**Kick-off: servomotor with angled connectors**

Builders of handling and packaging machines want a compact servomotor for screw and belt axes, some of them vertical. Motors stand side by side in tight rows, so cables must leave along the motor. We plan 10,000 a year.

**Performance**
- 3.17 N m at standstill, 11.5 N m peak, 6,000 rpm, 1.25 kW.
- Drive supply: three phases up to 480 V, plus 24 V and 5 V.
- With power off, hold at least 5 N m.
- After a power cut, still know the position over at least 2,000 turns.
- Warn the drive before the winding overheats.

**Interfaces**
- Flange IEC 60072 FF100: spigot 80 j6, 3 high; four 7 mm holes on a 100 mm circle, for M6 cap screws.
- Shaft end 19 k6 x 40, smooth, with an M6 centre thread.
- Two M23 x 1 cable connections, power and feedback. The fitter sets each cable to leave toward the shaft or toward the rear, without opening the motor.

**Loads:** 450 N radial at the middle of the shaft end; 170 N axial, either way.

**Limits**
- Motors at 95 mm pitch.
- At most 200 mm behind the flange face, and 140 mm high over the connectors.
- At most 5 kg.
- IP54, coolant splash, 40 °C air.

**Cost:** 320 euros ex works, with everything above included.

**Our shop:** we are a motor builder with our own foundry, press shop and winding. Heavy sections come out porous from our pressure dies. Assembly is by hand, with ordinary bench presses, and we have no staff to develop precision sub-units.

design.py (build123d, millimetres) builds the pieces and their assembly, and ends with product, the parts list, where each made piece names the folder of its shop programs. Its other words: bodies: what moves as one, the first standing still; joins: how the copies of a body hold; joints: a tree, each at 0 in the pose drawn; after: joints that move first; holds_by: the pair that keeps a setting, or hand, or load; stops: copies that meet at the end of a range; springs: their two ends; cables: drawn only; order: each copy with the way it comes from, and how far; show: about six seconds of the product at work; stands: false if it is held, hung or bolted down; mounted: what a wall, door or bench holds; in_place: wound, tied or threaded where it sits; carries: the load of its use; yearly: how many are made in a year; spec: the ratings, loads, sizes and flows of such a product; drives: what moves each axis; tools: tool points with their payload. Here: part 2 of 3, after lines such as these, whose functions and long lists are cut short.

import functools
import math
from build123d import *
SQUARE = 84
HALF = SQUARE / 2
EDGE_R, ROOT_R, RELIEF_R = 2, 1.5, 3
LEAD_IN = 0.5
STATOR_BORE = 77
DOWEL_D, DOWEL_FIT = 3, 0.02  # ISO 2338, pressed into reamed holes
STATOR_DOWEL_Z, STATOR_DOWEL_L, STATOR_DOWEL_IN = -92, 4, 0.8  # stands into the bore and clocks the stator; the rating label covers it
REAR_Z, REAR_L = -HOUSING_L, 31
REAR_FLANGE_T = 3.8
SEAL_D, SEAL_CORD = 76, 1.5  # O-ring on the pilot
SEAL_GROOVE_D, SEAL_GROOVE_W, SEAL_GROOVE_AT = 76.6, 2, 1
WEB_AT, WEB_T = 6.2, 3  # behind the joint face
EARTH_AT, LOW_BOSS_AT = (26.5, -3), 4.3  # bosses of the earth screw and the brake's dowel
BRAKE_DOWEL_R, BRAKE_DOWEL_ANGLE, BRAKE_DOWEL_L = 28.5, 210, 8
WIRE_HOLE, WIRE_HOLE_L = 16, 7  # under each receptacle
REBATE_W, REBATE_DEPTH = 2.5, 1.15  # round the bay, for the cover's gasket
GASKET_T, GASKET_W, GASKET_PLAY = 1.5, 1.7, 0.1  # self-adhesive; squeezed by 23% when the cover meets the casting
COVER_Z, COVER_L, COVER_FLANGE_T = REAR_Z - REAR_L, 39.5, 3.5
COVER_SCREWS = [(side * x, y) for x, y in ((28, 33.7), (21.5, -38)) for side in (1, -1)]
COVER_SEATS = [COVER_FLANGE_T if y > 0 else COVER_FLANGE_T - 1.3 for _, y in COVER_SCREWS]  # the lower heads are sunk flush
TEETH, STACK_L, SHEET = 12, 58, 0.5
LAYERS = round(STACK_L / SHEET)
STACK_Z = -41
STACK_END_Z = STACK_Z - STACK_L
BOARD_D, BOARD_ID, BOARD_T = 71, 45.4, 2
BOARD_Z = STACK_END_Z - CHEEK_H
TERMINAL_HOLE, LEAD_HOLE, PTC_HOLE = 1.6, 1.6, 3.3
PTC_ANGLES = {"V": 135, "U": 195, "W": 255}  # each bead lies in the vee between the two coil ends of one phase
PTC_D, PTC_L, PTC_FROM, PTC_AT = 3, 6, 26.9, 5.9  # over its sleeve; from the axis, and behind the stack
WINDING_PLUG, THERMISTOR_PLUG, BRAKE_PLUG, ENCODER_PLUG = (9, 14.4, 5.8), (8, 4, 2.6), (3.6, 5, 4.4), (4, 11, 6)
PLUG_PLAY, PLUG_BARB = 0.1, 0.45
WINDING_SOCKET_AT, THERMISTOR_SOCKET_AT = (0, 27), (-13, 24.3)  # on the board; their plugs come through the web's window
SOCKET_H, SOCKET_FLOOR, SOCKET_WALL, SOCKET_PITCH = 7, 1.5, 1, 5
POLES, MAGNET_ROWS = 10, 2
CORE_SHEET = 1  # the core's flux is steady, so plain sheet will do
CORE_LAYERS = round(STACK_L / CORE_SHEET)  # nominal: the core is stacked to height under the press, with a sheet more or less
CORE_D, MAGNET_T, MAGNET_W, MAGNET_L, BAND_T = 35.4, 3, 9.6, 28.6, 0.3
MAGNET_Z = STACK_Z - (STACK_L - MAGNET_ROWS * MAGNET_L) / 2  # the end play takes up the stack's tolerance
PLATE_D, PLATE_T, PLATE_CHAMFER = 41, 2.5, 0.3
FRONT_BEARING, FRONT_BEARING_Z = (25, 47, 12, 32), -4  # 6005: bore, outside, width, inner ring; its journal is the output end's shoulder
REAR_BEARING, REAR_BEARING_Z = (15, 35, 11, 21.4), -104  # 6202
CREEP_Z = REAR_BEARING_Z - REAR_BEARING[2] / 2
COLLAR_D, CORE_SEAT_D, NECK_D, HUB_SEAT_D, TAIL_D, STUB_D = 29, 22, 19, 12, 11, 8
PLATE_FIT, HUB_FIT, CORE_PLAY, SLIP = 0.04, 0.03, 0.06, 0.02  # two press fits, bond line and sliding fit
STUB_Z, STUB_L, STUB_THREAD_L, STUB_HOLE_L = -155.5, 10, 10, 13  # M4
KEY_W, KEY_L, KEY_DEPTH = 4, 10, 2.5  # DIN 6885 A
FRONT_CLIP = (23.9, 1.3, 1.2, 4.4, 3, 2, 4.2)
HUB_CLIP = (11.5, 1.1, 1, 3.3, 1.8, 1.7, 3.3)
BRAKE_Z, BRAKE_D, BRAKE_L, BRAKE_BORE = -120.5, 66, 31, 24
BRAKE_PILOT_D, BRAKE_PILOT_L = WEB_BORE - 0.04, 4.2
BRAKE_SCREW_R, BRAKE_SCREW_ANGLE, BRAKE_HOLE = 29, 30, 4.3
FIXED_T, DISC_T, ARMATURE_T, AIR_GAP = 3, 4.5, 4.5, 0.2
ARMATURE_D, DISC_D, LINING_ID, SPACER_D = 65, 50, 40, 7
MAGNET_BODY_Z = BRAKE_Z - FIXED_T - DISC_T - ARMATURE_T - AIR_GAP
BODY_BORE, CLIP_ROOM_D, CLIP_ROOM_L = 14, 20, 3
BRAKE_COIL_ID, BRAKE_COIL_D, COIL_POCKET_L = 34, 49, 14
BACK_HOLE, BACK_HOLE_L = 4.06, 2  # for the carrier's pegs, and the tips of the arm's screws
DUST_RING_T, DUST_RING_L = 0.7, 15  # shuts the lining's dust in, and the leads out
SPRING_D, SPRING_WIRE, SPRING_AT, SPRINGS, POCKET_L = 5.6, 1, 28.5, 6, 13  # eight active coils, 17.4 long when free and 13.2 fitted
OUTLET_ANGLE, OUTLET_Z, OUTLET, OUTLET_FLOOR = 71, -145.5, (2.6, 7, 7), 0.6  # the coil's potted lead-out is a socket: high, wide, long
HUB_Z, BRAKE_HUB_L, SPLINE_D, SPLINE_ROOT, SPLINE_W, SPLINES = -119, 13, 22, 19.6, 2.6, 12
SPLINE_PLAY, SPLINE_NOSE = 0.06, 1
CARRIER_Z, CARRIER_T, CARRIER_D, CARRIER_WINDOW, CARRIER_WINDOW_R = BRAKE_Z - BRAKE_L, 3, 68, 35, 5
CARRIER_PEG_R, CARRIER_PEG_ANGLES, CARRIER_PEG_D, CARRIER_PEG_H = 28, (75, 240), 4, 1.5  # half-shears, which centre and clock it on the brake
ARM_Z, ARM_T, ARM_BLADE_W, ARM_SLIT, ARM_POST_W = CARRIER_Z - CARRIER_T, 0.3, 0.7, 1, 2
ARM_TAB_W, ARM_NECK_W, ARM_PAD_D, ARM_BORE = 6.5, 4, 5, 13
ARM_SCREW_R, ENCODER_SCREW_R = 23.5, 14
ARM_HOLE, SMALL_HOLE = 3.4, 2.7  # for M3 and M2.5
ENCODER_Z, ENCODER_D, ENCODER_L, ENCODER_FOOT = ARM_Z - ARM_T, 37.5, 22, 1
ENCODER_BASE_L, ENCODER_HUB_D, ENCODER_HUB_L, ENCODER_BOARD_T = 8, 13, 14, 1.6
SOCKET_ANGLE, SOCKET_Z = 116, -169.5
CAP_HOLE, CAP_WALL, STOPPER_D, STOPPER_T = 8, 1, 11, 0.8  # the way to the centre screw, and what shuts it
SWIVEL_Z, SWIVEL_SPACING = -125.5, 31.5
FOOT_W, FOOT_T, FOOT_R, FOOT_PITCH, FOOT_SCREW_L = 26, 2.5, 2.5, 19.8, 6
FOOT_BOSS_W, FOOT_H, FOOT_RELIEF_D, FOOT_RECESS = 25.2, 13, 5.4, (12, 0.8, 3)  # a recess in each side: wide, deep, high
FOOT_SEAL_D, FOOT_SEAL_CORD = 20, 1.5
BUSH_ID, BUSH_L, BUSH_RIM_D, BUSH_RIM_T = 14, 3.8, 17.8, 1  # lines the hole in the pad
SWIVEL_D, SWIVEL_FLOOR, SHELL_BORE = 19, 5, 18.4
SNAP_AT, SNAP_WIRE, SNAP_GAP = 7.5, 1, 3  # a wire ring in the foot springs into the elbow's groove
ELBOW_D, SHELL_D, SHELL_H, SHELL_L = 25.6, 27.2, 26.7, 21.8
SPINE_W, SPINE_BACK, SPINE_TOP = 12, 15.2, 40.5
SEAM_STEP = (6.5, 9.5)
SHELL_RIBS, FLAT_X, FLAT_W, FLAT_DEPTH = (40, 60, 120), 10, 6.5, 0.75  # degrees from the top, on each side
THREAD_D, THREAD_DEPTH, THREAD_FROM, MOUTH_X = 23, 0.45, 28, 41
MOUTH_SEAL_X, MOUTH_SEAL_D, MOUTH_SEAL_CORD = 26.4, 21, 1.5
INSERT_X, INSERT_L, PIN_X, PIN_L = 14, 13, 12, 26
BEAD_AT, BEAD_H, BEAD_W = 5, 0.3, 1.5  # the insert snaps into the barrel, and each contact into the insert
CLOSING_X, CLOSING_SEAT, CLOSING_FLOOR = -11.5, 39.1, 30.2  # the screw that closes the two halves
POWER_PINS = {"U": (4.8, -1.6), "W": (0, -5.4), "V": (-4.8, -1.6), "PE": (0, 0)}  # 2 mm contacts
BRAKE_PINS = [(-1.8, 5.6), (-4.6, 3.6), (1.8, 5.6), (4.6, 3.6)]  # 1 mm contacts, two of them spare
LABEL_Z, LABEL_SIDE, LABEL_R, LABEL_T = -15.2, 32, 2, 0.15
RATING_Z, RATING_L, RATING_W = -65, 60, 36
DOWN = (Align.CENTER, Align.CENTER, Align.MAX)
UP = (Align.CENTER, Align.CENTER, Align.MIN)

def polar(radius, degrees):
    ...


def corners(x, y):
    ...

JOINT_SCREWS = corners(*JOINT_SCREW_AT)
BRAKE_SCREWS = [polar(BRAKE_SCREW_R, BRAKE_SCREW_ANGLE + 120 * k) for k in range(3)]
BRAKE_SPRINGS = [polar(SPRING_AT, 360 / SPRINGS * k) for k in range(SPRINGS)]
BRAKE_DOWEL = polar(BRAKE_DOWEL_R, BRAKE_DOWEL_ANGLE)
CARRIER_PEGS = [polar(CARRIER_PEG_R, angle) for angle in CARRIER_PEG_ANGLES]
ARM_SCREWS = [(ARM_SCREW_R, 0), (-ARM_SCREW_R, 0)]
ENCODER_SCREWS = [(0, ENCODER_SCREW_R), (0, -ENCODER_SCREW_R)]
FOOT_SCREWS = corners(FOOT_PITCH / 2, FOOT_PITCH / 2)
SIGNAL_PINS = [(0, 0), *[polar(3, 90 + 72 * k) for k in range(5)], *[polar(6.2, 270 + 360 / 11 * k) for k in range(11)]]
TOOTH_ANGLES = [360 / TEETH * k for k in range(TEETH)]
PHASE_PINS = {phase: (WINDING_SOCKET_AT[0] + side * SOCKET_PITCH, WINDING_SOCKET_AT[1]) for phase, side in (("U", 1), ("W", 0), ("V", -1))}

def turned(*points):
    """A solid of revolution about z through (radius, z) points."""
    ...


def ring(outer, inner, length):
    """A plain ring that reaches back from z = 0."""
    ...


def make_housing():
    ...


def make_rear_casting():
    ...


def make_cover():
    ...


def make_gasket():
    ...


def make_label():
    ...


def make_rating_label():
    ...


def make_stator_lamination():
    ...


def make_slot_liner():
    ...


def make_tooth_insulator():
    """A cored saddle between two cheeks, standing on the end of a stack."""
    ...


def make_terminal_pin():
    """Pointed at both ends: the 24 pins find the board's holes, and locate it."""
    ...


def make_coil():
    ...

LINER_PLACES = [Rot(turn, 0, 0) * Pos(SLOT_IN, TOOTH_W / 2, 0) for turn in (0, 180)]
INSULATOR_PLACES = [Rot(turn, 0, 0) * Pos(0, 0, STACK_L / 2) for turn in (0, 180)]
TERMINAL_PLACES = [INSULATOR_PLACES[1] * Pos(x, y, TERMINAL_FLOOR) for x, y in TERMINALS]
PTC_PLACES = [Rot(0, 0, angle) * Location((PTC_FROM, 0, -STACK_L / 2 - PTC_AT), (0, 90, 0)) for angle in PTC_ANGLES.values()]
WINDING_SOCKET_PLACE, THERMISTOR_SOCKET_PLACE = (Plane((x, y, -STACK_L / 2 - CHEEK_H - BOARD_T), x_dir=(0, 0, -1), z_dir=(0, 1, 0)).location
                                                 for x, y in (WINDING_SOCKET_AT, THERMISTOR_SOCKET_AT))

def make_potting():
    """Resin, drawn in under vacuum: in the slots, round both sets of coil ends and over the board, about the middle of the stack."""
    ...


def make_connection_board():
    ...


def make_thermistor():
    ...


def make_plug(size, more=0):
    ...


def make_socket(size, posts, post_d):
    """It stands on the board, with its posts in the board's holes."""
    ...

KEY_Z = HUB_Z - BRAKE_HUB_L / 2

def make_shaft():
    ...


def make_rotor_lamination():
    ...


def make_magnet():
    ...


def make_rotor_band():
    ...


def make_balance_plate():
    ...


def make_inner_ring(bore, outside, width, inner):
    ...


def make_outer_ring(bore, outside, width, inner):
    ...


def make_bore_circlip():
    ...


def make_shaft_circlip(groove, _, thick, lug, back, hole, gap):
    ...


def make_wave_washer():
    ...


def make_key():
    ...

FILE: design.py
def make_dowel(length):
    with BuildPart() as dowel:
        Cylinder(DOWEL_D / 2, length, align=UP)
        chamfer(dowel.edges().filter_by(GeomType.CIRCLE), 0.3)
    return dowel.part


def make_o_ring(bore, cord):
    with BuildPart() as seal:
        Torus((bore + cord) / 2, cord / 2)
    return seal.part


CAP_HEADS = {2.5: (4.5, 2.5, 2), 3: (5.5, 3, 2.5), 4: (7, 4, 3)}  # ISO 4762: across, high, key
BUTTON_HEADS = {2.5: (4.7, 1.3, 1.5), 3: (5.7, 1.65, 2), 4: (7.6, 2.2, 2.5)}  # ISO 7380


def make_screw(d, length, button=False):
    across, high, key = (BUTTON_HEADS if button else CAP_HEADS)[d]
    tip = 0.12 * d
    with BuildPart() as screw:
        with BuildSketch(Plane.XZ):
            with BuildLine():
                rim, crown = ((across / 2, 0.15 * high), (0.65 * key, high)) if button else ((across / 2, 0.9 * high), (0.45 * across, high))
                Polyline(crown, (0, high), (0, -length), (d / 2 - tip, -length), (d / 2, tip - length), (d / 2, 0), (across / 2, 0), rim)
                RadiusArc(rim, crown, -0.55 * across if button else -0.1 * across)
            make_face()
        revolve(axis=Axis.Z)
        with BuildSketch(Plane.XY.offset(high)):
            RegularPolygon(key / 2, 6, major_radius=False)
        extrude(amount=-0.55 * high, mode=Mode.SUBTRACT)
    return screw.part


LUG_RING_D, LUG_RING_T, LUG_BARREL_D, LUG_BARREL = 6, 0.8, 3.2, (5, 10)  # ring terminal to DIN 46234
EARTH_WASHER = (7, 3.2, 0.5)  # DIN 137, pressed flat


def make_earth_washer():
    with BuildPart() as washer:
        Cylinder(EARTH_WASHER[0] / 2, EARTH_WASHER[2], align=UP)
        Hole(EARTH_WASHER[1] / 2)
    return washer.part


def make_earth_terminal():
    with BuildPart() as terminal:
        with BuildSketch():
            Circle(LUG_RING_D / 2)
            Rectangle(LUG_BARREL_D - 0.6, LUG_BARREL[0] + 0.5, align=(Align.CENTER, Align.MIN))
            Circle(3.2 / 2, mode=Mode.SUBTRACT)
        extrude(amount=LUG_RING_T)
        with BuildSketch(Plane.ZX.offset(LUG_BARREL[0])):
            with Locations((LUG_BARREL_D / 2, 0)):
                Circle(LUG_BARREL_D / 2)
                Circle(LUG_BARREL_D / 2 - 0.65, mode=Mode.SUBTRACT)
        extrude(amount=LUG_BARREL[1] - LUG_BARREL[0])
    return terminal.part


# ---------------------------------------------------------------- brake; each part but the spring reaches back from its front face


def make_brake_plate():
    with BuildPart() as plate:
        pilot, bore = BRAKE_PILOT_D / 2, BRAKE_BORE / 2
        add(turned((bore, -FIXED_T), (BRAKE_D / 2, -FIXED_T), (BRAKE_D / 2, 0), (pilot, 0), (pilot, BRAKE_PILOT_L - LEAD_IN), (pilot - LEAD_IN, BRAKE_PILOT_L), (bore, BRAKE_PILOT_L)))
        with Locations(*BRAKE_SCREWS):
            Hole(BRAKE_HOLE / 2)
        with BuildSketch():
            with PolarLocations(BRAKE_DOWEL_R, 1, BRAKE_DOWEL_ANGLE):
                SlotCenterToCenter(1, DOWEL_D + 2 * SLIP)
        extrude(amount=-FIXED_T, mode=Mode.SUBTRACT)
    return plate.part


def make_brake_armature():
    with BuildPart() as armature:
        add(ring(ARMATURE_D, BRAKE_BORE, ARMATURE_T))
        with BuildSketch():
            with PolarLocations(BRAKE_SCREW_R + SPACER_D / 2, len(BRAKE_SCREWS), BRAKE_SCREW_ANGLE):
                SlotCenterToCenter(SPACER_D, SPACER_D + 0.1)  # the spacers keep it from turning
        extrude(amount=-ARMATURE_T, mode=Mode.SUBTRACT)
    return armature.part


def make_brake_spacer():
    return ring(SPACER_D, BRAKE_HOLE, DISC_T + ARMATURE_T + AIR_GAP)


def make_brake_body():
    length = MAGNET_BODY_Z - CARRIER_Z
    with BuildPart() as body:
        add(ring(BRAKE_D, BODY_BORE, length))
        Cylinder(CLIP_ROOM_D / 2, CLIP_ROOM_L, align=DOWN, mode=Mode.SUBTRACT)
        add(ring(BRAKE_COIL_D, BRAKE_COIL_ID, COIL_POCKET_L), mode=Mode.SUBTRACT)
        with Locations(*[Location((x, y, -length), (180, 0, 0)) for x, y in (*CARRIER_PEGS, *ARM_SCREWS)]):
            CounterSinkHole(BACK_HOLE / 2, BACK_HOLE / 2 + 0.3, BACK_HOLE_L, 90)
        with Locations(*BRAKE_SCREWS):
            Hole(BRAKE_HOLE / 2)
        with Locations(*BRAKE_SPRINGS):
            Cylinder(SPRING_D / 2 + 0.2, POCKET_L, align=DOWN, mode=Mode.SUBTRACT)
        add(make_brake_coil(), mode=Mode.SUBTRACT)
    return body.part


@functools.cache
def make_brake_coil():
    """From the pole face, with its lead-out through the outer pole to the socket."""
    high, wide, long = OUTLET
    outlet = Rot(0, 0, OUTLET_ANGLE) * Pos(BRAKE_D / 2, 0, OUTLET_Z - MAGNET_BODY_Z)
    with BuildPart(mode=Mode.PRIVATE) as coil:
        add(Pos(0, 0, -LEAD_IN) * ring(BRAKE_COIL_D, BRAKE_COIL_ID, COIL_POCKET_L - LEAD_IN))
        with Locations(outlet):
            Box(BRAKE_D / 2 - BRAKE_COIL_D / 2 + 1, 3, 2, align=(Align.MAX, Align.CENTER, Align.CENTER))
            Box(high, wide, long, align=(Align.MIN, Align.CENTER, Align.CENTER))
        add(outlet * Pos(OUTLET_FLOOR, 0, 0) * make_plug(BRAKE_PLUG, PLUG_PLAY), mode=Mode.SUBTRACT)
    return coil.part


def make_dust_ring():
    return ring(BRAKE_D + 2 * DUST_RING_T, BRAKE_D, DUST_RING_L)


def make_brake_spring():
    with BuildPart() as spring:
        Cylinder(SPRING_D / 2, POCKET_L + AIR_GAP, align=UP)
        Hole(SPRING_D / 2 - SPRING_WIRE)
    return spring.part


def spline_outline(play):
    with BuildSketch(mode=Mode.PRIVATE) as outline:
        with PolarLocations(SPLINE_D / 2, SPLINES):
            Rectangle(SPLINE_D - SPLINE_ROOT + 1, SPLINE_W + play)
        Circle(SPLINE_ROOT / 2 + play)
        Circle(SPLINE_D / 2 + play, mode=Mode.INTERSECT)
    return outline.sketch


def make_brake_disc():
    root, tip = SPLINE_ROOT / 2, SPLINE_D / 2
    with BuildPart() as disc:
        add(ring(DISC_D, LINING_ID, DISC_T))
        with BuildSketch(Plane.XY.offset(-LEAD_IN)):
            Circle(LINING_ID / 2)
            add(spline_outline(SPLINE_PLAY), mode=Mode.SUBTRACT)
        extrude(amount=2 * LEAD_IN - DISC_T)
        add(turned((0, 0), (tip + LEAD_IN, 0), (root, -LEAD_IN - SPLINE_NOSE), (0, -LEAD_IN - SPLINE_NOSE)), mode=Mode.SUBTRACT)  # lead-in
    return disc.part


def make_brake_hub():
    """Its bore has a lead-in at the front; at the rear the teeth are coned and pointed, to find the disc's."""
    bore, root, tip = HUB_SEAT_D / 2, SPLINE_ROOT / 2, SPLINE_D / 2
    with BuildPart() as hub:
        with BuildSketch():
            add(spline_outline(0))
            Rectangle(KEY_W + SLIP, HUB_SEAT_D / 2 - KEY_DEPTH + KEY_W + 0.3, align=(Align.CENTER, Align.MIN), mode=Mode.SUBTRACT)
        extrude(amount=-BRAKE_HUB_L)
        add(turned((bore + LEAD_IN, 0), (tip + 1, 0), (tip + 1, 2 * SPLINE_NOSE - BRAKE_HUB_L), (root - 0.2, -BRAKE_HUB_L), (bore, -BRAKE_HUB_L), (bore, -LEAD_IN)), mode=Mode.INTERSECT)
        with BuildPart(mode=Mode.PRIVATE) as points:
            with BuildSketch(Plane.YZ.offset(root)):
                for side in (1, -1):
                    Polygon((0, -BRAKE_HUB_L), (side * SPLINE_W, -BRAKE_HUB_L), (side * SPLINE_W, 4 * SPLINE_NOSE - BRAKE_HUB_L), align=None)
            extrude(amount=tip - root + 1, dir=(1, 0, 0))
        with PolarLocations(0, SPLINES):
            add(points.part, mode=Mode.SUBTRACT)
    return hub.part


# ---------------------------------------------------------------- encoder


def make_encoder_carrier():
    with BuildPart() as carrier:
        with BuildSketch():
            Circle(CARRIER_D / 2)
            RectangleRounded(CARRIER_WINDOW, CARRIER_WINDOW, CARRIER_WINDOW_R, mode=Mode.SUBTRACT)
            with Locations(polar(BRAKE_D / 2 + 4, SOCKET_ANGLE)):
                Circle(7, mode=Mode.SUBTRACT)  # the harness bends in here
            with Locations(*BRAKE_SCREWS):
                Circle(BRAKE_HOLE / 2, mode=Mode.SUBTRACT)
            with Locations(*ARM_SCREWS):
                Circle(3 / 2, mode=Mode.SUBTRACT)
        extrude(amount=CARRIER_T)
        with Locations(*[(x, y, CARRIER_T) for x, y in CARRIER_PEGS]):
            Cylinder(CARRIER_PEG_D / 2, CARRIER_PEG_H, align=UP)
        with Locations(*CARRIER_PEGS):
            Cylinder(CARRIER_PEG_D / 2, CARRIER_PEG_H, align=UP, mode=Mode.SUBTRACT)
    return carrier.part


def make_torque_arm():
    """A stiff plate with a spring blade along each side, fast to the carrier on x and to the encoder on y.
    Torque pulls along the blades (460 N m/rad); run-out and play only bend them (80 N/mm, 4 N for 0.05)."""
    outer, blade = 2 * ENCODER_SCREW_R + ARM_BLADE_W, ENCODER_SCREW_R - ARM_BLADE_W / 2
    with BuildPart() as arm:
        with BuildSketch() as flat:
            RectangleRounded(outer, outer, ARM_POST_W / 2)
            Rectangle(2 * ARM_SCREW_R, ARM_NECK_W)
            with Locations(*ARM_SCREWS):
                Circle(ARM_TAB_W / 2)
            with PolarLocations(blade - ARM_SLIT / 2, 4):
                SlotOverall(2 * (blade - ARM_POST_W), ARM_SLIT, rotation=90, mode=Mode.SUBTRACT)
            with Locations(*ENCODER_SCREWS):
                Circle(ARM_PAD_D / 2 + ARM_SLIT, mode=Mode.SUBTRACT)
                Rectangle(2 * ARM_PAD_D, ARM_BLADE_W)
                Circle(ARM_PAD_D / 2)
            Circle(ARM_BORE / 2, mode=Mode.SUBTRACT)
            fillet([v for v in flat.vertices() if 1 < min(abs(v.X), abs(v.Y)) < ARM_PAD_D / 2 + ARM_SLIT], ARM_T)
            with Locations(*ARM_SCREWS):
                Circle(ARM_HOLE / 2, mode=Mode.SUBTRACT)
            with Locations(*ENCODER_SCREWS):
                Circle(SMALL_HOLE / 2, mode=Mode.SUBTRACT)
        extrude(amount=ARM_T)
    return arm.part


def make_encoder_base():
    with BuildPart() as base:
        add(Pos(0, 0, -ENCODER_FOOT) * ring(ENCODER_D, ENCODER_HUB_D + 0.06, ENCODER_BASE_L))
        with Locations(*ENCODER_SCREWS):
            Cylinder(3, ENCODER_FOOT, align=DOWN)
            Cylinder(2.5 / 2, 6, align=DOWN, mode=Mode.SUBTRACT)
    return base.part


def make_encoder_cap():
    """With the keyed socket in its side, and the way to the centre screw."""
    length = ENCODER_L - ENCODER_FOOT - ENCODER_BASE_L
    socket_z = SOCKET_Z - (ENCODER_Z - ENCODER_FOOT - ENCODER_BASE_L)
    with BuildPart() as cap:
        Cylinder(ENCODER_D / 2, length, align=DOWN)
        fillet(cap.edges().group_by(Axis.Z)[0], ROOT_R)
        with Locations((0, 0, socket_z)), PolarLocations(ENCODER_D / 2, 1, SOCKET_ANGLE):
            Box(ENCODER_PLUG[0], ENCODER_PLUG[1] + 2 * SOCKET_WALL, ENCODER_PLUG[2] + 2 * SOCKET_WALL)
        Cylinder(ENCODER_D / 2 - CAP_WALL, length - CAP_WALL, align=DOWN, mode=Mode.SUBTRACT)
        Hole(CAP_HOLE / 2)
        add(Pos(0, 0, socket_z) * Rot(0, 0, SOCKET_ANGLE) * Pos(ENCODER_D / 2 - 0.5, 0, 0) * make_plug(ENCODER_PLUG, PLUG_PLAY), mode=Mode.SUBTRACT)
    return cap.part


def make_encoder_stopper():
    """Its head lies on the cap at z = 0, and its bead snaps in behind the wall."""
    stem = CAP_HOLE / 2
    return turned((0, -STOPPER_T), (STOPPER_D / 2, -STOPPER_T), (STOPPER_D / 2, 0), (stem, 0), (stem, CAP_WALL), (stem + PLUG_BARB, CAP_WALL), (stem - 0.3, CAP_WALL + 1.2),
                  (stem - 1, CAP_WALL + 1.2), (stem - 1, 0), (0, 0))


def make_encoder_board():
    return ring(ENCODER_D - 2, ENCODER_HUB_D + 2, ENCODER_BOARD_T)


def make_encoder_hub():
    """Blind hollow shaft with the code disc."""
    hub, bore, disc = ENCODER_HUB_D / 2, STUB_D / 2, ENCODER_Z - ENCODER_FOOT - ENCODER_BASE_L - STUB_Z - 0.1
    return turned((bore + 0.3, 0), (hub, 0), (hub, disc), (ENCODER_D / 2 - 3, disc), (ENCODER_D / 2 - 3, disc - 1), (hub, disc - 1), (hub, -ENCODER_HUB_L),
                  (4.3 / 2, -ENCODER_HUB_L), (4.3 / 2, -STUB_L - LEAD_IN), (bore, -STUB_L - LEAD_IN), (bore, -0.3))


# ---------------------------------------------------------------- receptacles

MOUTH_AXIS = Location((0, 0, SHELL_H), (0, 90, 0))


@functools.cache
def make_receptacle_foot():
    bore, rim, seat, seal = WIRE_HOLE / 2, BUSH_RIM_D / 2 + 0.2, SWIVEL_D / 2 + 0.03, FOOT_SEAL_D / 2
    with BuildPart() as foot:
        with BuildSketch():
            RectangleRounded(FOOT_W, FOOT_W, FOOT_R)
        extrude(amount=FOOT_T)
        with BuildSketch(Plane.XY.offset(FOOT_T)):
            Rectangle(FOOT_BOSS_W, FOOT_BOSS_W)
            with Locations(*corners(FOOT_PITCH / 2 + FOOT_RELIEF_D / 2, FOOT_PITCH / 2 + FOOT_RELIEF_D / 2)):
                RectangleRounded(2 * FOOT_RELIEF_D, 2 * FOOT_RELIEF_D, FOOT_RELIEF_D / 2, mode=Mode.SUBTRACT)  # room for the screws' heads
        extrude(amount=FOOT_H - FOOT_T)
        with Locations((0, 0, FOOT_H)), PolarLocations(FOOT_BOSS_W / 2, 4):
            Box(2 * FOOT_RECESS[1], FOOT_RECESS[0], FOOT_RECESS[2], align=DOWN, mode=Mode.SUBTRACT)
        with Locations(*FOOT_SCREWS):
            Hole(SMALL_HOLE / 2)
        add(turned((0, 0), (rim, 0), (rim, BUSH_RIM_T + 0.2), (bore, BUSH_RIM_T + 0.2), (bore, SWIVEL_FLOOR), (seat, SWIVEL_FLOOR), (seat, FOOT_H - LEAD_IN), (seat + LEAD_IN, FOOT_H),
                   (0, FOOT_H)), mode=Mode.SUBTRACT)
        with Locations((0, 0, SNAP_AT)):
            Cylinder(seat + SNAP_WIRE, SNAP_WIRE + 0.05, mode=Mode.SUBTRACT)
        add(turned((seal - 0.1, 0), (seal + 1.9, 0), (seal + 1.9, 0.8 * FOOT_SEAL_CORD), (seal - 0.1, 0.8 * FOOT_SEAL_CORD)), mode=Mode.SUBTRACT)
    return foot.part


@functools.cache
def make_swivel_ring():
    with BuildPart() as snap_ring:
        Torus(SWIVEL_D / 2, SNAP_WIRE / 2)
        Box(SWIVEL_D, SNAP_GAP, 2 * SNAP_WIRE, align=(Align.MIN, Align.CENTER, Align.CENTER), mode=Mode.SUBTRACT)
    return snap_ring.part


@functools.cache
def make_lead_bush():
    outer, inner = WIRE_HOLE / 2 - 0.12, BUSH_ID / 2
    with BuildPart() as bush:
        with BuildSketch(Plane.XZ) as section:
            Polygon((inner + 0.05, BUSH_RIM_T), (inner - 0.05, -BUSH_L), (outer - 0.07, -BUSH_L), (outer, 0), (BUSH_RIM_D / 2, 0), (BUSH_RIM_D / 2, BUSH_RIM_T), align=None)
            fillet(section.vertices().sort_by(Axis.X)[:2], 0.4)
        revolve(axis=Axis.Z)
    return bush.part


def below_seam():
    """All that lies under the stepped mitre between the upright and the barrel."""
    near, far = SEAM_STEP
    with BuildPart(mode=Mode.PRIVATE) as wedge:
        with BuildSketch(Plane.XZ):
            Polygon((SHELL_H, 0), (-near, SHELL_H + near), (-far, SHELL_H + near), (-SPINE_BACK - 1, SPINE_TOP), (-SPINE_BACK - 1, 0), align=None)
        extrude(amount=SHELL_D, both=True)
    return wedge.part


def shell_passage():
    with BuildPart(mode=Mode.PRIVATE) as passage:
        Cylinder(WIRE_HOLE / 2, SHELL_H, align=UP)
        with Locations(MOUTH_AXIS):
            Sphere(SHELL_BORE / 2 + 1)
            Cylinder(SHELL_BORE / 2, MOUTH_X, align=UP)
        with Locations(MOUTH_AXIS * Pos(0, 0, INSERT_X + BEAD_AT)):
            Cylinder(SHELL_BORE / 2 + BEAD_H, BEAD_W, align=UP)
    return passage.part


def shell_body():
    """The barrel's round body, with a domed back; the seam divides it between the two halves."""
    shell = SHELL_D / 2
    with BuildPart(mode=Mode.PRIVATE) as body:
        with BuildSketch(Plane.XZ):
            with BuildLine():
                Polyline((shell, 0), (shell, SHELL_L - 0.4), (shell - 0.4, SHELL_L), (0, SHELL_L), (0, -shell))
                RadiusArc((0, -shell), (shell, 0), -shell)
            make_face()
        revolve(axis=Axis.Z)
    return MOUTH_AXIS * body.part


@functools.cache
def make_receptacle_elbow():
    seat, top = SWIVEL_D / 2, FOOT_H + 0.05
    with BuildPart() as elbow:
        add(turned((0, SWIVEL_FLOOR + 0.05), (seat - 0.7, SWIVEL_FLOOR + 0.05), (seat, SWIVEL_FLOOR + 1.3), (seat, top),
                   (ELBOW_D / 2 - 0.3, top), (ELBOW_D / 2, top + 0.3), (ELBOW_D / 2, SHELL_H), (0, SHELL_H)))
        add(Pos(0, 0, SNAP_AT + SNAP_WIRE / 2 + SLIP) * ring(SWIVEL_D + 1, SWIVEL_D - SNAP_WIRE - 2 * SLIP, SNAP_WIRE + 2 * SLIP), mode=Mode.SUBTRACT)
        add(shell_body())
        with BuildSketch(Plane.XY.offset(top + 1)):
            with Locations((-SPINE_BACK / 2, 0)):
                RectangleRounded(SPINE_BACK, SPINE_W, 3)
        extrude(amount=SPINE_TOP - top - 1)
        add(below_seam(), mode=Mode.INTERSECT)
        add(shell_passage(), mode=Mode.SUBTRACT)
        with Locations((CLOSING_X, 0, CLOSING_FLOOR)):
            Cylinder(2.5 / 2, SPINE_TOP, align=UP, mode=Mode.SUBTRACT)
    return elbow.part


@functools.cache
def make_receptacle_barrel():
    shell, thread, root = SHELL_D / 2, THREAD_D / 2, MOUTH_SEAL_D / 2
    crests = [point for k in range(MOUTH_X - THREAD_FROM - 1) for point in ((thread, THREAD_FROM + k + 0.4), (thread - THREAD_DEPTH, THREAD_FROM + k + 0.9))]  # M23 x 1, its turns as rings
    flanks = MOUTH_SEAL_X - 0.6 * MOUTH_SEAL_CORD, MOUTH_SEAL_X + 0.6 * MOUTH_SEAL_CORD
    with BuildPart() as barrel:
        add(shell_body())
        add(MOUTH_AXIS * turned((0, SHELL_L), (thread, SHELL_L), (thread, flanks[0]), (root, flanks[0]), (root, flanks[1]), (thread, flanks[1]), *crests,
                                (thread, MOUTH_X - 0.6), (thread - 0.6, MOUTH_X), (0, MOUTH_X)))
        with BuildSketch(Plane.XY.offset(SHELL_H)) as spine:
            side = [(-SPINE_BACK, SPINE_W / 2), (-6, SPINE_W / 2), (-2, SPINE_W / 2 - 1), (SHELL_L - 0.4, SPINE_W / 2 - 2.5)]
            Polygon(*[(x, -y) for x, y in side], *reversed(side), align=None)
            fillet(spine.vertices().group_by(Axis.X)[0], 3)
        extrude(amount=SPINE_TOP - SHELL_H)
        chamfer(barrel.edges().group_by(Axis.Z)[-1], 0.15)
        with Locations(MOUTH_AXIS * Pos(0, 0, -2)), Locations(*[polar(shell - 0.3, 180 + side * a) for a in SHELL_RIBS for side in (1, -1)]):
            Cylinder(0.6, SHELL_L - 0.5, align=UP)  # fine ribs along the barrel
        with Locations(*[(FLAT_X, side * shell, SHELL_H) for side in (1, -1)]):
            Box(FLAT_W, 2 * FLAT_DEPTH, SHELL_D / 2.5, mode=Mode.SUBTRACT)  # flats
        with Locations((CLOSING_X, 0, SPINE_TOP)):
            CounterBoreHole(SMALL_HOLE / 2, 2.5, SPINE_TOP - CLOSING_SEAT, SPINE_TOP - CLOSING_FLOOR)
        add(below_seam(), mode=Mode.SUBTRACT)
        add(shell_passage(), mode=Mode.SUBTRACT)
        with Locations((INSERT_X + INSERT_L, 0, SHELL_H + SHELL_BORE / 2)):
            Box(MOUTH_X - INSERT_X - INSERT_L - 1, 1.6, 1.4, align=(Align.MIN, Align.CENTER, Align.CENTER))  # key for the plug
    return barrel.part


def make_insert(contacts):
    """contacts: (y, z, diameter) about the mouth's axis, which is x."""
    with BuildPart() as insert:
        for start, length, bead in ((0, INSERT_L, 0), (BEAD_AT, BEAD_W, BEAD_H)):
            with BuildSketch(Plane.YZ.offset(start)):
                Circle(SHELL_BORE / 2 + bead)
            extrude(amount=length)
        for y, z, d in contacts:
            add(Pos(PIN_X - INSERT_X, y, z) * make_contact(d), mode=Mode.SUBTRACT)
    return insert.part


@functools.cache
def make_contact(d):
    with BuildPart(mode=Mode.PRIVATE) as pin:
        for start, length, bead in ((0, PIN_L, 0), (INSERT_X - PIN_X + BEAD_AT, BEAD_W, BEAD_H)):
            with BuildSketch(Plane.YZ.offset(start)):
                Circle(d / 2 + bead)
            extrude(amount=length)
        fillet(pin.edges().group_by(Axis.X)[-1], 0.4 * d)
    return pin.part


# ---------------------------------------------------------------- places

MOTOR = Plane(origin=(0, 0, HALF), x_dir=(0, 1, 0), z_dir=(1, 0, 0)).location
POWER, FEEDBACK = (Pos(SWIVEL_Z, side * SWIVEL_SPACING / 2, SQUARE) for side in (1, -1))
FROM_REAR = Rot(0, 180, 0)
STACK_MID_Z = STACK_Z - STACK_L / 2
MAGNETS = {kind: [(row, 360 / POLES * k) for row in range(MAGNET_ROWS) for k in range(first, POLES, 2)] for first, kind in enumerate(("North magnet", "South magnet"))}


def at(z, x=0, y=0, turn=0):
    return MOTOR * Rot(0, 0, turn) * Pos(x, y, z)


if __name__ == "__main__":
    stator_lamination, rotor_lamination, magnet = make_stator_lamination(), make_rotor_lamination(), make_magnet()
    balance_plate, spacer, spring = make_balance_plate(), make_brake_spacer(), make_brake_spring()
    power_contact, signal_contact = make_contact(2), make_contact(1)
    foot_screw = make_screw(2.5, FOOT_SCREW_L)
    assembly = Compound(children=[
        at(0) * make_housing(),  # Housing-1
        at(REAR_Z) * make_rear_casting(),  # Rear casting-1
        at(COVER_Z) * make_cover(),  # Cover-1
        at(COVER_Z - (GASKET_T - REBATE_DEPTH) / 2) * make_gasket(),  # Cover gasket-1
        at(REAR_Z + SEAL_GROOVE_AT + SEAL_GROOVE_W / 2) * make_o_ring(SEAL_D, SEAL_CORD),  # Joint seal-1
        at(CREEP_Z) * make_o_ring(REAR_BEARING[1], SEAL_CORD),  # Creep ring-1
        at(STATOR_DOWEL_Z, STATOR_BORE / 2 - STATOR_DOWEL_IN) * Rot(0, 90, 0) * make_dowel(STATOR_DOWEL_L),  # Stator dowel-1
        at(REAR_Z - LOW_BOSS_AT - BRAKE_DOWEL_L, *BRAKE_DOWEL) * make_dowel(BRAKE_DOWEL_L),  # Brake dowel-1
        *[at(REAR_Z - REAR_FLANGE_T, x, y) * FROM_REAR * make_screw(4, 10, button=True) for x, y in JOINT_SCREWS],  # Joint screw
        *[at(COVER_Z - seat, x, y) * FROM_REAR * make_screw(2.5, 8, button=True) for (x, y), seat in zip(COVER_SCREWS, COVER_SEATS)],  # Cover screw
        Pos(LABEL_Z, 0, SQUARE) * make_label(),  # Warning label-1
        Location((RATING_Z, HALF, HALF), (-90, 0, 0)) * make_rating_label(),  # Rating label-1
        *[at(STACK_Z - SHEET * (n + 1), turn=a) * stator_lamination for a in TOOTH_ANGLES for n in range(LAYERS)],  # Stator lamination
        *[at(STACK_MID_Z, turn=a) * place * make_slot_liner() for a in TOOTH_ANGLES for place in LINER_PLACES],  # Slot liner
        *[at(STACK_MID_Z, turn=a) * place * make_tooth_insulator() for a in TOOTH_ANGLES for place in INSULATOR_PLACES],  # Tooth insulator
        *[at(STACK_MID_Z, turn=a) * place * make_terminal_pin() for a in TOOTH_ANGLES for place in TERMINAL_PLACES],  # Terminal pin
        *[at(STACK_MID_Z, turn=a) * make_coil() for a in TOOTH_ANGLES],  # Coil
        at(STACK_MID_Z) * make_potting(),  # Potting-1
        at(BOARD_Z) * FROM_REAR * make_connection_board(),  # Connection board-1
        *[at(STACK_MID_Z) * place * make_thermistor() for place in PTC_PLACES],  # Thermistor

        at(STACK_MID_Z) * WINDING_SOCKET_PLACE * make_socket(WINDING_PLUG, len(PHASE_PINS), LEAD_HOLE - 0.3),  # Winding socket-1
        at(STACK_MID_Z) * WINDING_SOCKET_PLACE * Pos(SOCKET_FLOOR, 0, 0) * make_plug(WINDING_PLUG),  # Winding plug-1
        at(STACK_MID_Z) * THERMISTOR_SOCKET_PLACE * make_socket(THERMISTOR_PLUG, 1, PTC_HOLE - 0.2),  # Thermistor socket-1
        at(STACK_MID_Z) * THERMISTOR_SOCKET_PLACE * Pos(SOCKET_FLOOR, 0, 0) * make_plug(THERMISTOR_PLUG),  # Thermistor plug-1
        at(0) * make_shaft(),  # Shaft-1
        *[at(STACK_Z - CORE_SHEET * (n + 1)) * rotor_lamination for n in range(CORE_LAYERS)],  # Rotor lamination
        *[at(z) * balance_plate for z in (STACK_Z, STACK_END_Z - PLATE_T)],  # Balance plate
        *[at(MAGNET_Z - row * MAGNET_L, turn=angle) * magnet for row, angle in MAGNETS["North magnet"]],  # North magnet
        *[at(MAGNET_Z - row * MAGNET_L, turn=angle) * magnet for row, angle in MAGNETS["South magnet"]],  # South magnet
        at(MAGNET_Z) * make_rotor_band(),  # Rotor band-1
        at(FRONT_BEARING_Z - FRONT_BEARING[2]) * make_inner_ring(*FRONT_BEARING),  # Front bearing inner ring-1
        at(FRONT_BEARING_Z - FRONT_BEARING[2]) * make_outer_ring(*FRONT_BEARING),  # Front bearing outer ring-1
        at(REAR_BEARING_Z - REAR_BEARING[2]) * make_inner_ring(*REAR_BEARING),  # Rear bearing inner ring-1
        at(REAR_BEARING_Z - REAR_BEARING[2]) * make_outer_ring(*REAR_BEARING),  # Rear bearing outer ring-1
        at(FRONT_BEARING_Z) * make_bore_circlip(),  # Bore circlip-1
        at(FRONT_BEARING_Z) * make_shaft_circlip(*FRONT_CLIP),  # Shaft circlip-1
        at(REAR_Z - WEB_AT) * make_wave_washer(),  # Wave washer-1
        at(KEY_Z, 0, HUB_SEAT_D / 2 - KEY_DEPTH) * Plane.ZX.location * make_key(),  # Hub key-1
        at(HUB_Z) * make_brake_hub(),  # Brake hub-1
        at(HUB_Z - BRAKE_HUB_L - HUB_CLIP[2]) * make_shaft_circlip(*HUB_CLIP),  # Hub circlip-1
        at(BRAKE_Z) * make_brake_plate(),  # Brake plate-1
        at(BRAKE_Z - FIXED_T) * make_brake_disc(),  # Brake disc-1
        at(BRAKE_Z - FIXED_T - DISC_T) * make_brake_armature(),  # Brake armature-1
        *[at(BRAKE_Z - FIXED_T, x, y) * spacer for x, y in BRAKE_SCREWS],  # Brake spacer
        at(MAGNET_BODY_Z) * make_brake_body(),  # Brake body-1
        at(MAGNET_BODY_Z) * make_brake_coil(),  # Brake coil-1
        at(BRAKE_Z) * make_dust_ring(),  # Brake dust ring-1
        at(OUTLET_Z, BRAKE_D / 2 + OUTLET_FLOOR, turn=OUTLET_ANGLE) * make_plug(BRAKE_PLUG),  # Brake plug-1
        *[at(MAGNET_BODY_Z - POCKET_L, x, y) * spring for x, y in BRAKE_SPRINGS],  # Brake spring
        at(ARM_Z) * make_encoder_carrier(),  # Encoder carrier-1
        *[at(ARM_Z, x, y) * FROM_REAR * make_screw(4, 40) for x, y in BRAKE_SCREWS],  # Brake screw
        at(ENCODER_Z) * make_torque_arm(),  # Torque arm-1
        *[at(ENCODER_Z, x, y) * FROM_REAR * make_screw(3, 4) for x, y in ARM_SCREWS],  # Arm screw
        *[at(ARM_Z, x, y) * make_screw(2.5, 5, button=True) for x, y in ENCODER_SCREWS],  # Encoder screw
        at(ENCODER_Z) * make_encoder_base(),  # Encoder base-1
        at(ENCODER_Z - ENCODER_FOOT - ENCODER_BASE_L) * make_encoder_cap(),  # Encoder cap-1
        at(ENCODER_Z - ENCODER_FOOT - ENCODER_BASE_L - 2) * make_encoder_board(),  # Encoder board-1
        at(STUB_Z) * make_encoder_hub(),  # Encoder hub-1
        at(STUB_Z - ENCODER_HUB_L) * FROM_REAR * make_screw(4, 12),  # Centre screw-1
        at(SOCKET_Z, ENCODER_D / 2 - 0.5, turn=SOCKET_ANGLE) * make_plug(ENCODER_PLUG),  # Encoder plug-1
        at(ENCODER_Z - ENCODER_L) * make_encoder_stopper(),  # Encoder stopper-1
        at(REAR_Z - LOW_BOSS_AT, *EARTH_AT) * make_earth_terminal(),  # Earth terminal-1
        at(REAR_Z - LOW_BOSS_AT + LUG_RING_T, *EARTH_AT) * make_earth_washer(),  # Earth washer-1
        at(REAR_Z - LOW_BOSS_AT + LUG_RING_T + EARTH_WASHER[2], *EARTH_AT) * make_screw(3, 6, button=True),  # Earth screw-1
        POWER * make_receptacle_foot(),  # Power receptacle foot-1
        POWER * make_receptacle_elbow(),  # Power receptacle elbow-1
        POWER * make_receptacle_barrel(),  # Power receptacle barrel-1
        POWER * Pos(INSERT_X, 0, SHELL_H) * make_insert([*[(*p, 2) for p in POWER_PINS.values()], *[(*p, 1) for p in BRAKE_PINS]]),  # Power insert-1
        *[POWER * Pos(PIN_X, y, SHELL_H + z) * power_contact for y, z in POWER_PINS.values()],  # Power contact
        *[POWER * Pos(PIN_X, y, SHELL_H + z) * signal_contact for y, z in BRAKE_PINS],  # Brake contact
        FEEDBACK * make_receptacle_foot(),  # Feedback receptacle foot-1
        FEEDBACK * make_receptacle_elbow(),  # Feedback receptacle elbow-1
        FEEDBACK * make_receptacle_barrel(),  # Feedback receptacle barrel-1
        FEEDBACK * Pos(INSERT_X, 0, SHELL_H) * make_insert([(*p, 1) for p in SIGNAL_PINS]),  # Feedback insert-1
        *[FEEDBACK * Pos(PIN_X, y, SHELL_H + z) * signal_contact for y, z in SIGNAL_PINS],  # Signal contact
        *[place * MOUTH_AXIS * Pos(0, 0, MOUTH_SEAL_X) * make_o_ring(MOUTH_SEAL_D, MOUTH_SEAL_CORD) for place in (POWER, FEEDBACK)],  # Mouth seal
        *[place * Pos(0, 0, 0.4 * FOOT_SEAL_CORD) * make_o_ring(FOOT_SEAL_D, FOOT_SEAL_CORD) for place in (POWER, FEEDBACK)],  # Foot seal
        *[place * Pos(CLOSING_X, 0, CLOSING_SEAT) * make_screw(2.5, 8, button=True) for place in (POWER, FEEDBACK)],  # Closing screw
        *[place * Pos(0, 0, SNAP_AT) * make_swivel_ring() for place in (POWER, FEEDBACK)],  # Swivel ring
        *[place * make_lead_bush() for place in (POWER, FEEDBACK)],  # Lead bush
        *[place * Pos(x, y, FOOT_T) * foot_screw for place in (POWER, FEEDBACK) for x, y in FOOT_SCREWS],  # Foot screw
    ])


# ---------------------------------------------------------------- wiring

PHASE_WIRE, BRAKE_WIRE, HARNESS, SENSOR_WIRE = 1.8, 1.3, 3.5, 0.9


def inside(x, y, z, way):
    """A point of a lead inside the motor, and its heading."""
    return ["frame", [z, x, y + HALF], [way[2], way[0], way[1]]]


def from_contact(side, y, z):
    """From the crimp of a contact, round the elbow and down through the foot."""
    body, middle = "power elbow" if side > 0 else "feedback elbow", side * SWIVEL_SPACING / 2
    return [[body, [SWIVEL_Z + PIN_X, middle + y, SQUARE + SHELL_H + z], [-1, 0, 0]],
            [body, [SWIVEL_Z - 0.8 * z, middle + 0.9 * y, SQUARE + FOOT_H + 1], [0, 0, -1]]]


def lead(d, colour, *points):
    return {"d": d, "finish": f"{colour} plastic", "through": list(points)}


def phase_lead(phase, colour, row, *way):
    """It leaves the plug's end, which faces the power receptacle."""
    x, y = WINDING_SOCKET_AT
    return lead(PHASE_WIRE, colour, *from_contact(1, *POWER_PINS[phase]), *way, inside(x + WINDING_PLUG[1] / 2, y + row * (PHASE_WIRE + 0.1), PLUG_EXIT_Z, (-1, 0, 0)))


def brake_lead(k, colour):
    y, z = BRAKE_PINS[k]
    x0, y0 = polar(BRAKE_D / 2 + OUTLET[0] + 0.8, OUTLET_ANGLE + (3 * k - 1.5))
    x1, z1 = SWIVEL_SPACING / 2 + 0.9 * y, SWIVEL_Z - 0.8 * z
    return lead(BRAKE_WIRE, colour, *from_contact(1, y, z), inside(x1, HALF - 2.5, z1, (0, -1, 0)), inside((x0 + x1) / 2, y0 - 0.5, z1 - 5.7, (0, 0, -1)),
                inside(x0, y0, OUTLET_Z + BRAKE_PLUG[2] / 2, (0, 0, -1)))


def thermistor_lead(k):
    y, z = SIGNAL_PINS[6 + k]
    x0, y0 = THERMISTOR_SOCKET_AT
    return lead(SENSOR_WIRE, "white", *from_contact(-1, y, z), inside(0.9 * y - SWIVEL_SPACING / 2, HALF - 3, SWIVEL_Z - 0.8 * z, (0, -1, 0)),
                inside(x0 + 2 * k - 1, y0 + THERMISTOR_PLUG[2] / 2, PLUG_EXIT_Z, (0, -1, 0)))


def sensor_run(radius, first, last, way):
    """Over the innermost step of the coil ends, from one angle to another."""
    count = math.ceil(abs(last - first) / 40)
    angles = [first + (last - first) * k / count for k in range(count + 1)]
    return [inside(*polar(radius, angle), SENSOR_RUN_Z, (*polar(way, angle + 90), 0)) for angle in angles]


def at_bead(phase, way):
    return inside(*polar(PTC_FROM, PTC_ANGLES[phase] + 1.3 * way), STACK_END_Z - PTC_AT - 0.4, (*polar(-way, PTC_ANGLES[phase] - 35 * way), 0))


def sensor_link(first, last):
    """From one bead to the next."""
    return lead(SENSOR_WIRE, "white", at_bead(first, 1), *sensor_run(PTC_FROM - 1.2, PTC_ANGLES[first] + 12, PTC_ANGLES[last] - 12, 1), at_bead(last, -1))


PLUG_EXIT_Z = BOARD_Z - BOARD_T - SOCKET_H - 1.6
SENSOR_RUN_Z = BOARD_Z + 0.7
HARNESS_AT = polar(BRAKE_D / 2 + DUST_RING_T + HARNESS / 2 + 0.2, SOCKET_ANGLE)

# The drive stands in its own cabinet, with the mains fuses, the overcurrent trip and the stop circuit: it cuts torque and the brake's supply, and the springs close the brake.
# Rails, all from the drive:
#   U, V, W   480 V at most, 4.8 A, 19 A peak: power receptacle, three leads of 1 mm2, keyed plug, connection board, twelve coils in star.
#             In this order they turn the shaft clockwise, seen on its output end (IEC 60034-8), the way that the encoder counts.
#   PE        power receptacle, 1 mm2, ring terminal on its own screw in the rear casting
#   24 V      0.55 A, switched by the drive's brake output with its varistor: power receptacle, two leads of 0.34 mm2, keyed plug, brake coil
#   5 V       0.1 A, with clock, data, sine and cosine pairs: feedback receptacle, ten-core harness, keyed plug, encoder
#   PTC       the drive's thermistor input: feedback receptacle, two leads, keyed plug, three beads in series, one on each phase.
#             Beads and leads have reinforced insulation, and the board's copper stays 3 from their socket.
cables = [
    phase_lead("U", "black", -1, inside(18.4, 40, -121.6, (0, -1, 0.2)), inside(16.5, 31, -118.6, (-0.45, -0.85, 0.3))),
    phase_lead("W", "grey", 0, inside(15.8, 40, -120.7, (0, -1, 0.1)), inside(14.4, 31.7, -118.4, (-0.42, -0.87, 0.28))),
    phase_lead("V", "brown", 1, inside(13.2, 40, -121.7, (0.1, -1, 0.2)), inside(13, 34.4, -119.4, (-0.2, -0.9, 0.4))),
    lead(PHASE_WIRE, "green", *from_contact(1, *POWER_PINS["PE"]), inside(19.3, 39, -124.6, (0.2, -1, 0.2)), inside(20.2, 28.3, -118.6, (0, -0.75, 0.65)),
         inside(21.3, 20.5, -112.6, (0.3, -0.9, 0.3)), inside(25, 13, -112, (0.4, -0.9, -0.05)),
         inside(EARTH_AT[0], EARTH_AT[1] + LUG_BARREL[1], REAR_Z - LOW_BOSS_AT + LUG_BARREL_D / 2, (0, -1, -0.15))),
    brake_lead(0, "red"),
    brake_lead(1, "blue"),
    lead(HARNESS, "grey", *from_contact(-1, *SIGNAL_PINS[0]), inside(HARNESS_AT[0], HALF + 3, SWIVEL_Z, (0, -1, 0)), inside(*HARNESS_AT, SWIVEL_Z - 13, (0, 0, -1)),
         inside(*HARNESS_AT, SOCKET_Z + 13, (0, 0, -1)), inside(*polar(ENCODER_D / 2 - 0.5 + ENCODER_PLUG[0], SOCKET_ANGLE), SOCKET_Z, (*polar(-1, SOCKET_ANGLE), 0))),
    thermistor_lead(0),
    thermistor_lead(1),
    lead(SENSOR_WIRE, "white", inside(THERMISTOR_SOCKET_AT[0], THERMISTOR_SOCKET_AT[1] + 0.5, BOARD_Z, (-0.6, -0.7, 0.35)), at_bead("V", -1)),
    sensor_link("V", "U"),
    sensor_link("U", "W"),
    lead(SENSOR_WIRE, "white", at_bead("W", 1), *sensor_run(PTC_FROM - 1.2, PTC_ANGLES["W"] + 12, 360 + 100, 1), inside(THERMISTOR_SOCKET_AT[0] + 0.5, THERMISTOR_SOCKET_AT[1] - 0.5, BOARD_Z, (-1, 0, -0.3))),
]

# ---------------------------------------------------------------- the product

BRAKE = "spring-applied holding brake 6 N m, 24 V 13 W, bore 12, 66 x 31"
ENCODER = "optical multiturn absolute encoder 37.5 x 22, 5 V, blind hollow shaft 8, 4096 turns"
POWER_RECEPTACLE = "M23 angled rotatable power receptacle, 8 pins, 630 V 30 A, IP67"
FEEDBACK_RECEPTACLE = "M23 angled rotatable signal receptacle, 17 pins, 125 V 3 A, IP67"
FRONT_BALL_BEARING = "deep groove ball bearing 6005-2RS C3, 25 x 47 x 12, FKM seals, polyurea grease 160 C"
REAR_BALL_BEARING = "deep groove ball bearing 6202-2RS C3, 15 x 35 x 11, FKM seals, polyurea grease 160 C"
MAGNET = "arc magnet NdFeB N38UH, 9.6 x 3 x 28.6, magnetised radially"
BLACK = "#26262a paint"
FRONT, BACK, ABOVE = [1, 0, 0], [-1, 0, 0], [0, 0, 1]


def copies(name, count, first=1):
    return [f"{name}-{n}" for n in range(first, first + count)]


def made(folder, material, finish):
    return {"folder": folder, "material": material, "finish": finish}


def bought(name, material, finish, grams, **more):
    return {"bought": name, "material": material, "finish": finish, "grams": grams, **more}


def screw(name):
    # Each has a locking patch on its thread (DIN 267-28), which its name leaves out
    return {"bought": name, "finish": "blackened steel"}


def receptacle(kind, name):
    thread = {"male": False, "d": 2.5, "pitch": 0.45, "from": [CLOSING_X, 0, SHELL_H + SEAM_STEP[1]], "to": [CLOSING_X, 0, CLOSING_FLOOR]}
    return {f"{kind} receptacle foot": bought(name, "zinc", "nickel", 23), f"{kind} receptacle elbow": bought(name, "zinc", "nickel", 33, threads=[thread]),
            f"{kind} receptacle barrel": bought(name, "zinc", "nickel", 50), f"{kind} insert": bought(name, "PA6-GF30 V0", "black plastic", 4)}


def put(what, way=None, travel=0):
    step = {"put": [what] if isinstance(what, str) else what}
    return {**step, "from": way, "travel": travel} if way else step


def across(degrees):
    """A direction square to the shaft."""
    return [0, *polar(1, degrees)]


def receptacle_steps(kind, n, head):
    """The foot is screwed down bare, and the elbow snaps into it. The leads' contacts go up through both from the empty bay and into the insert; then the barrel closes the elbow."""
    return [put([f"Lead bush-{n}", f"Foot seal-{n}"], ABOVE, 10), put(f"{kind} receptacle foot-1", ABOVE, 20), put(copies("Foot screw", 4, 4 * n - 3), ABOVE, 25),
            put(f"Swivel ring-{n}", ABOVE, 10), put(head[0], ABOVE, 20), put(head[1:], ABOVE, 45), put(f"Closing screw-{n}", ABOVE, 15), put(f"Mouth seal-{n}", FRONT, 20)]


def wound_tooth(k):
    return {"group": f"tooth {k + 1}", "steps": [
        *[put(sheet, BACK, 2) for sheet in stacks[k]],
        *[put(f"Slot liner-{2 * k + n}", across(TOOTH_ANGLES[k] + turn), 10) for n, turn in ((1, 90), (2, -90))],
        put(f"Tooth insulator-{2 * k + 1}", FRONT, 10), put(f"Tooth insulator-{2 * k + 2}", BACK, 10),
        put(copies("Terminal pin", 2, 2 * k + 1), BACK, 10),
        {"put": [f"Coil-{k + 1}"], "in_place": "wound"}]}


stacks = [copies("Stator lamination", LAYERS, k * LAYERS + 1) for k in range(TEETH)]
core = copies("Rotor lamination", CORE_LAYERS)
magnets = {f"{kind}-{n}": place for kind, places in MAGNETS.items() for n, place in enumerate(places, 1)}
terminals, thermistors = copies("Terminal pin", 2 * TEETH), copies("Thermistor", len(PTC_ANGLES))
power_head = ["Power receptacle elbow-1", "Power receptacle barrel-1", "Power insert-1", *copies("Power contact", len(POWER_PINS)), *copies("Brake contact", len(BRAKE_PINS))]
feedback_head = ["Feedback receptacle elbow-1", "Feedback receptacle barrel-1", "Feedback insert-1", *copies("Signal contact", len(SIGNAL_PINS))]
brake = ["Brake plate-1", "Brake disc-1", "Brake armature-1", "Brake body-1", "Brake coil-1", "Brake dust ring-1", *copies("Brake spacer", 3), *copies("Brake spring", SPRINGS)]
encoder = ["Encoder base-1", "Encoder cap-1", "Encoder board-1", "Encoder hub-1"]

product = {
    "name": "Servomotor 84 mm, 3.17 N m, with brake and multiturn encoder",
    "yearly": 10000,
    "pieces": {
        "Housing": made("housing", "aluminium A356", BLACK),
        "Rear casting": made("rear_casting", "aluminium A380", BLACK),
        "Cover": made("cover", "aluminium A380", BLACK),
        "Cover gasket": made("cover_gasket", "rubber FKM", "black rubber"),
        "Stator lamination": made("stator_lamination", "electrical steel M400-50A", "steel"),
        "Slot liner": made("slot_liner", "aramid-faced PET film, class F", "#e6d9b0 plastic"),
        "Tooth insulator": made("tooth_insulator", "PPS-GF40", "#b59c74 plastic"),
        "Connection board": made("connection_board", "polyimide version of FR4", "green"),  # glass cloth in polyimide, not epoxy: plain FR4 won't stand the heat
        "Shaft": made("shaft", "steel C45", "bright steel"),
        "Rotor lamination": made("rotor_lamination", "steel DC01", "steel"),
        "Balance plate": made("balance_plate", "brass C260", "brass"),
        "Encoder carrier": made("encoder_carrier", "steel DC01", "zinc steel"),
        "Torque arm": made("torque_arm", "stainless spring steel 301", "stainless steel"),
        "Lead bush": made("lead_bush", "PA6-GF30 V0", "#e8e2d0 plastic"),
        "Coil": bought("enamelled copper wire 0.71, class 200, 42 turns", "copper", "copper", 24),
        "Potting": bought("filled epoxy potting resin, class F", "epoxy resin", "#7a3b22 plastic", 66),
        "Terminal pin": bought("coil former terminal pin 1.2 x 9, knurled foot, tinned", "copper", "tin", 0.09),
        "Thermistor": bought("triple PTC thermistor 155 C to DIN 44082, beads 3 x 6, reinforced insulation 4 kV", "ceramic in a double sleeve", "blue plastic", 0.3),
        "Winding socket": bought("keyed board socket, 3 poles, 5 pitch, 630 V 20 A, 180 C", "PPS-GF40", "black plastic", 1.3),
        "Winding plug": bought("keyed angled crimp plug, 3 poles, 5 pitch, 630 V 20 A, 180 C", "PPS-GF40", "black plastic", 1.6),
        "Thermistor socket": bought("keyed crimp socket with panel spigot, 2 poles, 2 pitch, 180 C", "PPS-GF40", "black plastic", 0.3),
        "Thermistor plug": bought("keyed angled crimp plug, 2 poles, 2 pitch, 180 C", "PPS-GF40", "black plastic", 0.2),
        "North magnet": bought(f"{MAGNET}, north outside", "NdFeB", "nickel", 6.3),
        "South magnet": bought(f"{MAGNET}, south outside", "NdFeB", "nickel", 6.3),
        "Rotor band": bought("glass banding tape 0.3, resin-soaked", "glass fibre tape", "#c9b27a plastic", 4),
        "Front bearing inner ring": bought(FRONT_BALL_BEARING, "bearing steel 100Cr6", "bright steel", 24),
        "Front bearing outer ring": bought(FRONT_BALL_BEARING, "bearing steel 100Cr6", "bright steel", 56),
        "Rear bearing inner ring": bought(REAR_BALL_BEARING, "bearing steel 100Cr6", "bright steel", 12),
        "Rear bearing outer ring": bought(REAR_BALL_BEARING, "bearing steel 100Cr6", "bright steel", 33),
        "Bore circlip": bought("bevelled bore circlip 47 x 1.75, 15 degrees, groove 50.5", "spring steel", "blackened spring steel", 6.5, flexible=True),
        "Shaft circlip": bought("shaft circlip DIN 471 25 x 1.2, groove 23.9 x 1.3", "spring steel", "blackened spring steel", 1.8, flexible=True),
        "Hub circlip": bought("shaft circlip DIN 471 12 x 1, groove 11.5 x 1.1", "spring steel", "blackened spring steel", 0.5, flexible=True),
        "Wave washer": bought("wave spring washer for bearing 6202, 34.6 x 29 x 0.5, 2.8 high, 100 N", "spring steel", "bright steel", 1.1, flexible=True),
        "Stator dowel": {"bought": f"ISO2338 {DOWEL_D}x{STATOR_DOWEL_L}"},
        "Brake dowel": {"bought": f"ISO2338 {DOWEL_D}x{BRAKE_DOWEL_L}"},
        "Hub key": bought("parallel key DIN6885 A 4 x 4 x 10, steel C45", "steel C45", "bright steel", 1.1),
        "Brake hub": bought("toothed hub for a 6 N m holding brake, bore 12 with keyway", "steel C45", "bright steel", 22),
        "Brake plate": bought(BRAKE, "mild steel S235", "nitrided grey steel", 72),
        "Brake disc": bought(BRAKE, "resin-bonded lining", "#4a4038 plastic", 14),
        "Brake armature": bought(BRAKE, "mild steel S235", "nitrided grey steel", 97),
        "Brake spacer": bought(BRAKE, "stainless steel 303", "stainless steel", 1.7),
        "Brake body": bought(BRAKE, "mild steel S235", "zinc steel", 346),
        "Brake coil": bought(BRAKE, "copper, potted", "copper", 75),
        "Brake spring": bought(BRAKE, "spring steel", "bright steel", 0.9),
        "Brake dust ring": bought(BRAKE, "rubber FKM", "black rubber", 4),
        "Brake plug": bought("keyed angled crimp plug, 2 poles, 2 pitch, 3 A, 180 C", "PPS-GF40", "black plastic", 0.2),
        "Encoder base": bought(ENCODER, "aluminium 6061-T6", "aluminium", 35,
                               threads=[{"male": False, "d": 2.5, "pitch": 0.45, "from": [x, y, 0], "to": [x, y, -6]} for x, y in ENCODER_SCREWS]),
        "Encoder cap": bought(ENCODER, "PA6-GF30", "dark grey plastic", 12),
        "Encoder board": bought(ENCODER, "FR4", "green", 8),
        "Encoder hub": bought(ENCODER, "stainless steel 303", "stainless steel", 14),
        "Encoder plug": bought("keyed crimp plug, 12 poles, 1.25 pitch, 130 C", "PA6-GF30", "white plastic", 0.4),
        "Encoder stopper": bought("snap-in dust stopper 8, flat head 11", "rubber FKM", "black rubber", 0.2),
        "Earth terminal": bought("bare ring terminal DIN 46234 1 mm2, M3", "copper, tinned", "tin", 0.4),
        **receptacle("Power", POWER_RECEPTACLE),
        "Power contact": bought(POWER_RECEPTACLE, "brass C360", "gold", 0.7),
        "Brake contact": bought(POWER_RECEPTACLE, "brass C360", "gold", 0.2),
        **receptacle("Feedback", FEEDBACK_RECEPTACLE),
        "Signal contact": bought(FEEDBACK_RECEPTACLE, "brass C360", "gold", 0.2),
        "Swivel ring": bought("round wire snap ring 19 x 1, supplied with the M23 receptacle", "stainless spring steel 301", "stainless steel", 0.35, flexible=True),
        "Mouth seal": {"bought": "ORING 21x1.5", "material": "rubber FKM", "finish": "black rubber"},
        "Foot seal": {"bought": "ORING 20x1.5", "material": "rubber FKM", "finish": "black rubber"},
        "Joint seal": {"bought": "ORING 76x1.5", "material": "rubber FKM", "finish": "black rubber"},
        "Creep ring": {"bought": "ORING 35x1.5", "material": "rubber FKM", "finish": "black rubber"},
        "Warning label": bought("self-adhesive warning triangle ISO 7010 W017, side 32", "PET", "#f4e9a0 plastic", 0.1),
        "Rating label": bought("self-adhesive polyester rating label 60 x 36", "PET", "#c9cbcd plastic", 0.4),
        "Closing screw": {"bought": "ISO7380 M2.5x8", "finish": "nickel"},
        "Joint screw": screw("ISO7380 M4x10"),
        "Cover screw": screw("ISO7380 M2.5x8"),
        "Foot screw": screw(f"ISO4762 M2.5x{FOOT_SCREW_L}"),
        "Brake screw": screw("ISO4762 M4x40"),
        "Arm screw": screw("ISO4762 M3x4"),
        "Encoder screw": screw("ISO7380 M2.5x5"),
        "Centre screw": screw("ISO4762 M4x12"),
        "Earth washer": {"bought": "DIN137 M3", "finish": "zinc steel"},
        "Earth screw": {"bought": "ISO7380 M3x6", "finish": "zinc steel"},
    },
    "bodies": {
        "frame": ["Housing-1"],
        "rotor": ["Shaft-1", *core, *magnets, *copies("Balance plate", 2), "Rotor band-1", "Front bearing inner ring-1", "Rear bearing inner ring-1",
                  "Shaft circlip-1", "Hub key-1", "Brake hub-1", "Hub circlip-1", "Brake disc-1", "Encoder hub-1", "Centre screw-1"],
        "armature": ["Brake armature-1"],
        "power elbow": [*power_head, "Closing screw-1", "Mouth seal-1"],
        "feedback elbow": [*feedback_head, "Closing screw-2", "Mouth seal-2"],
    },
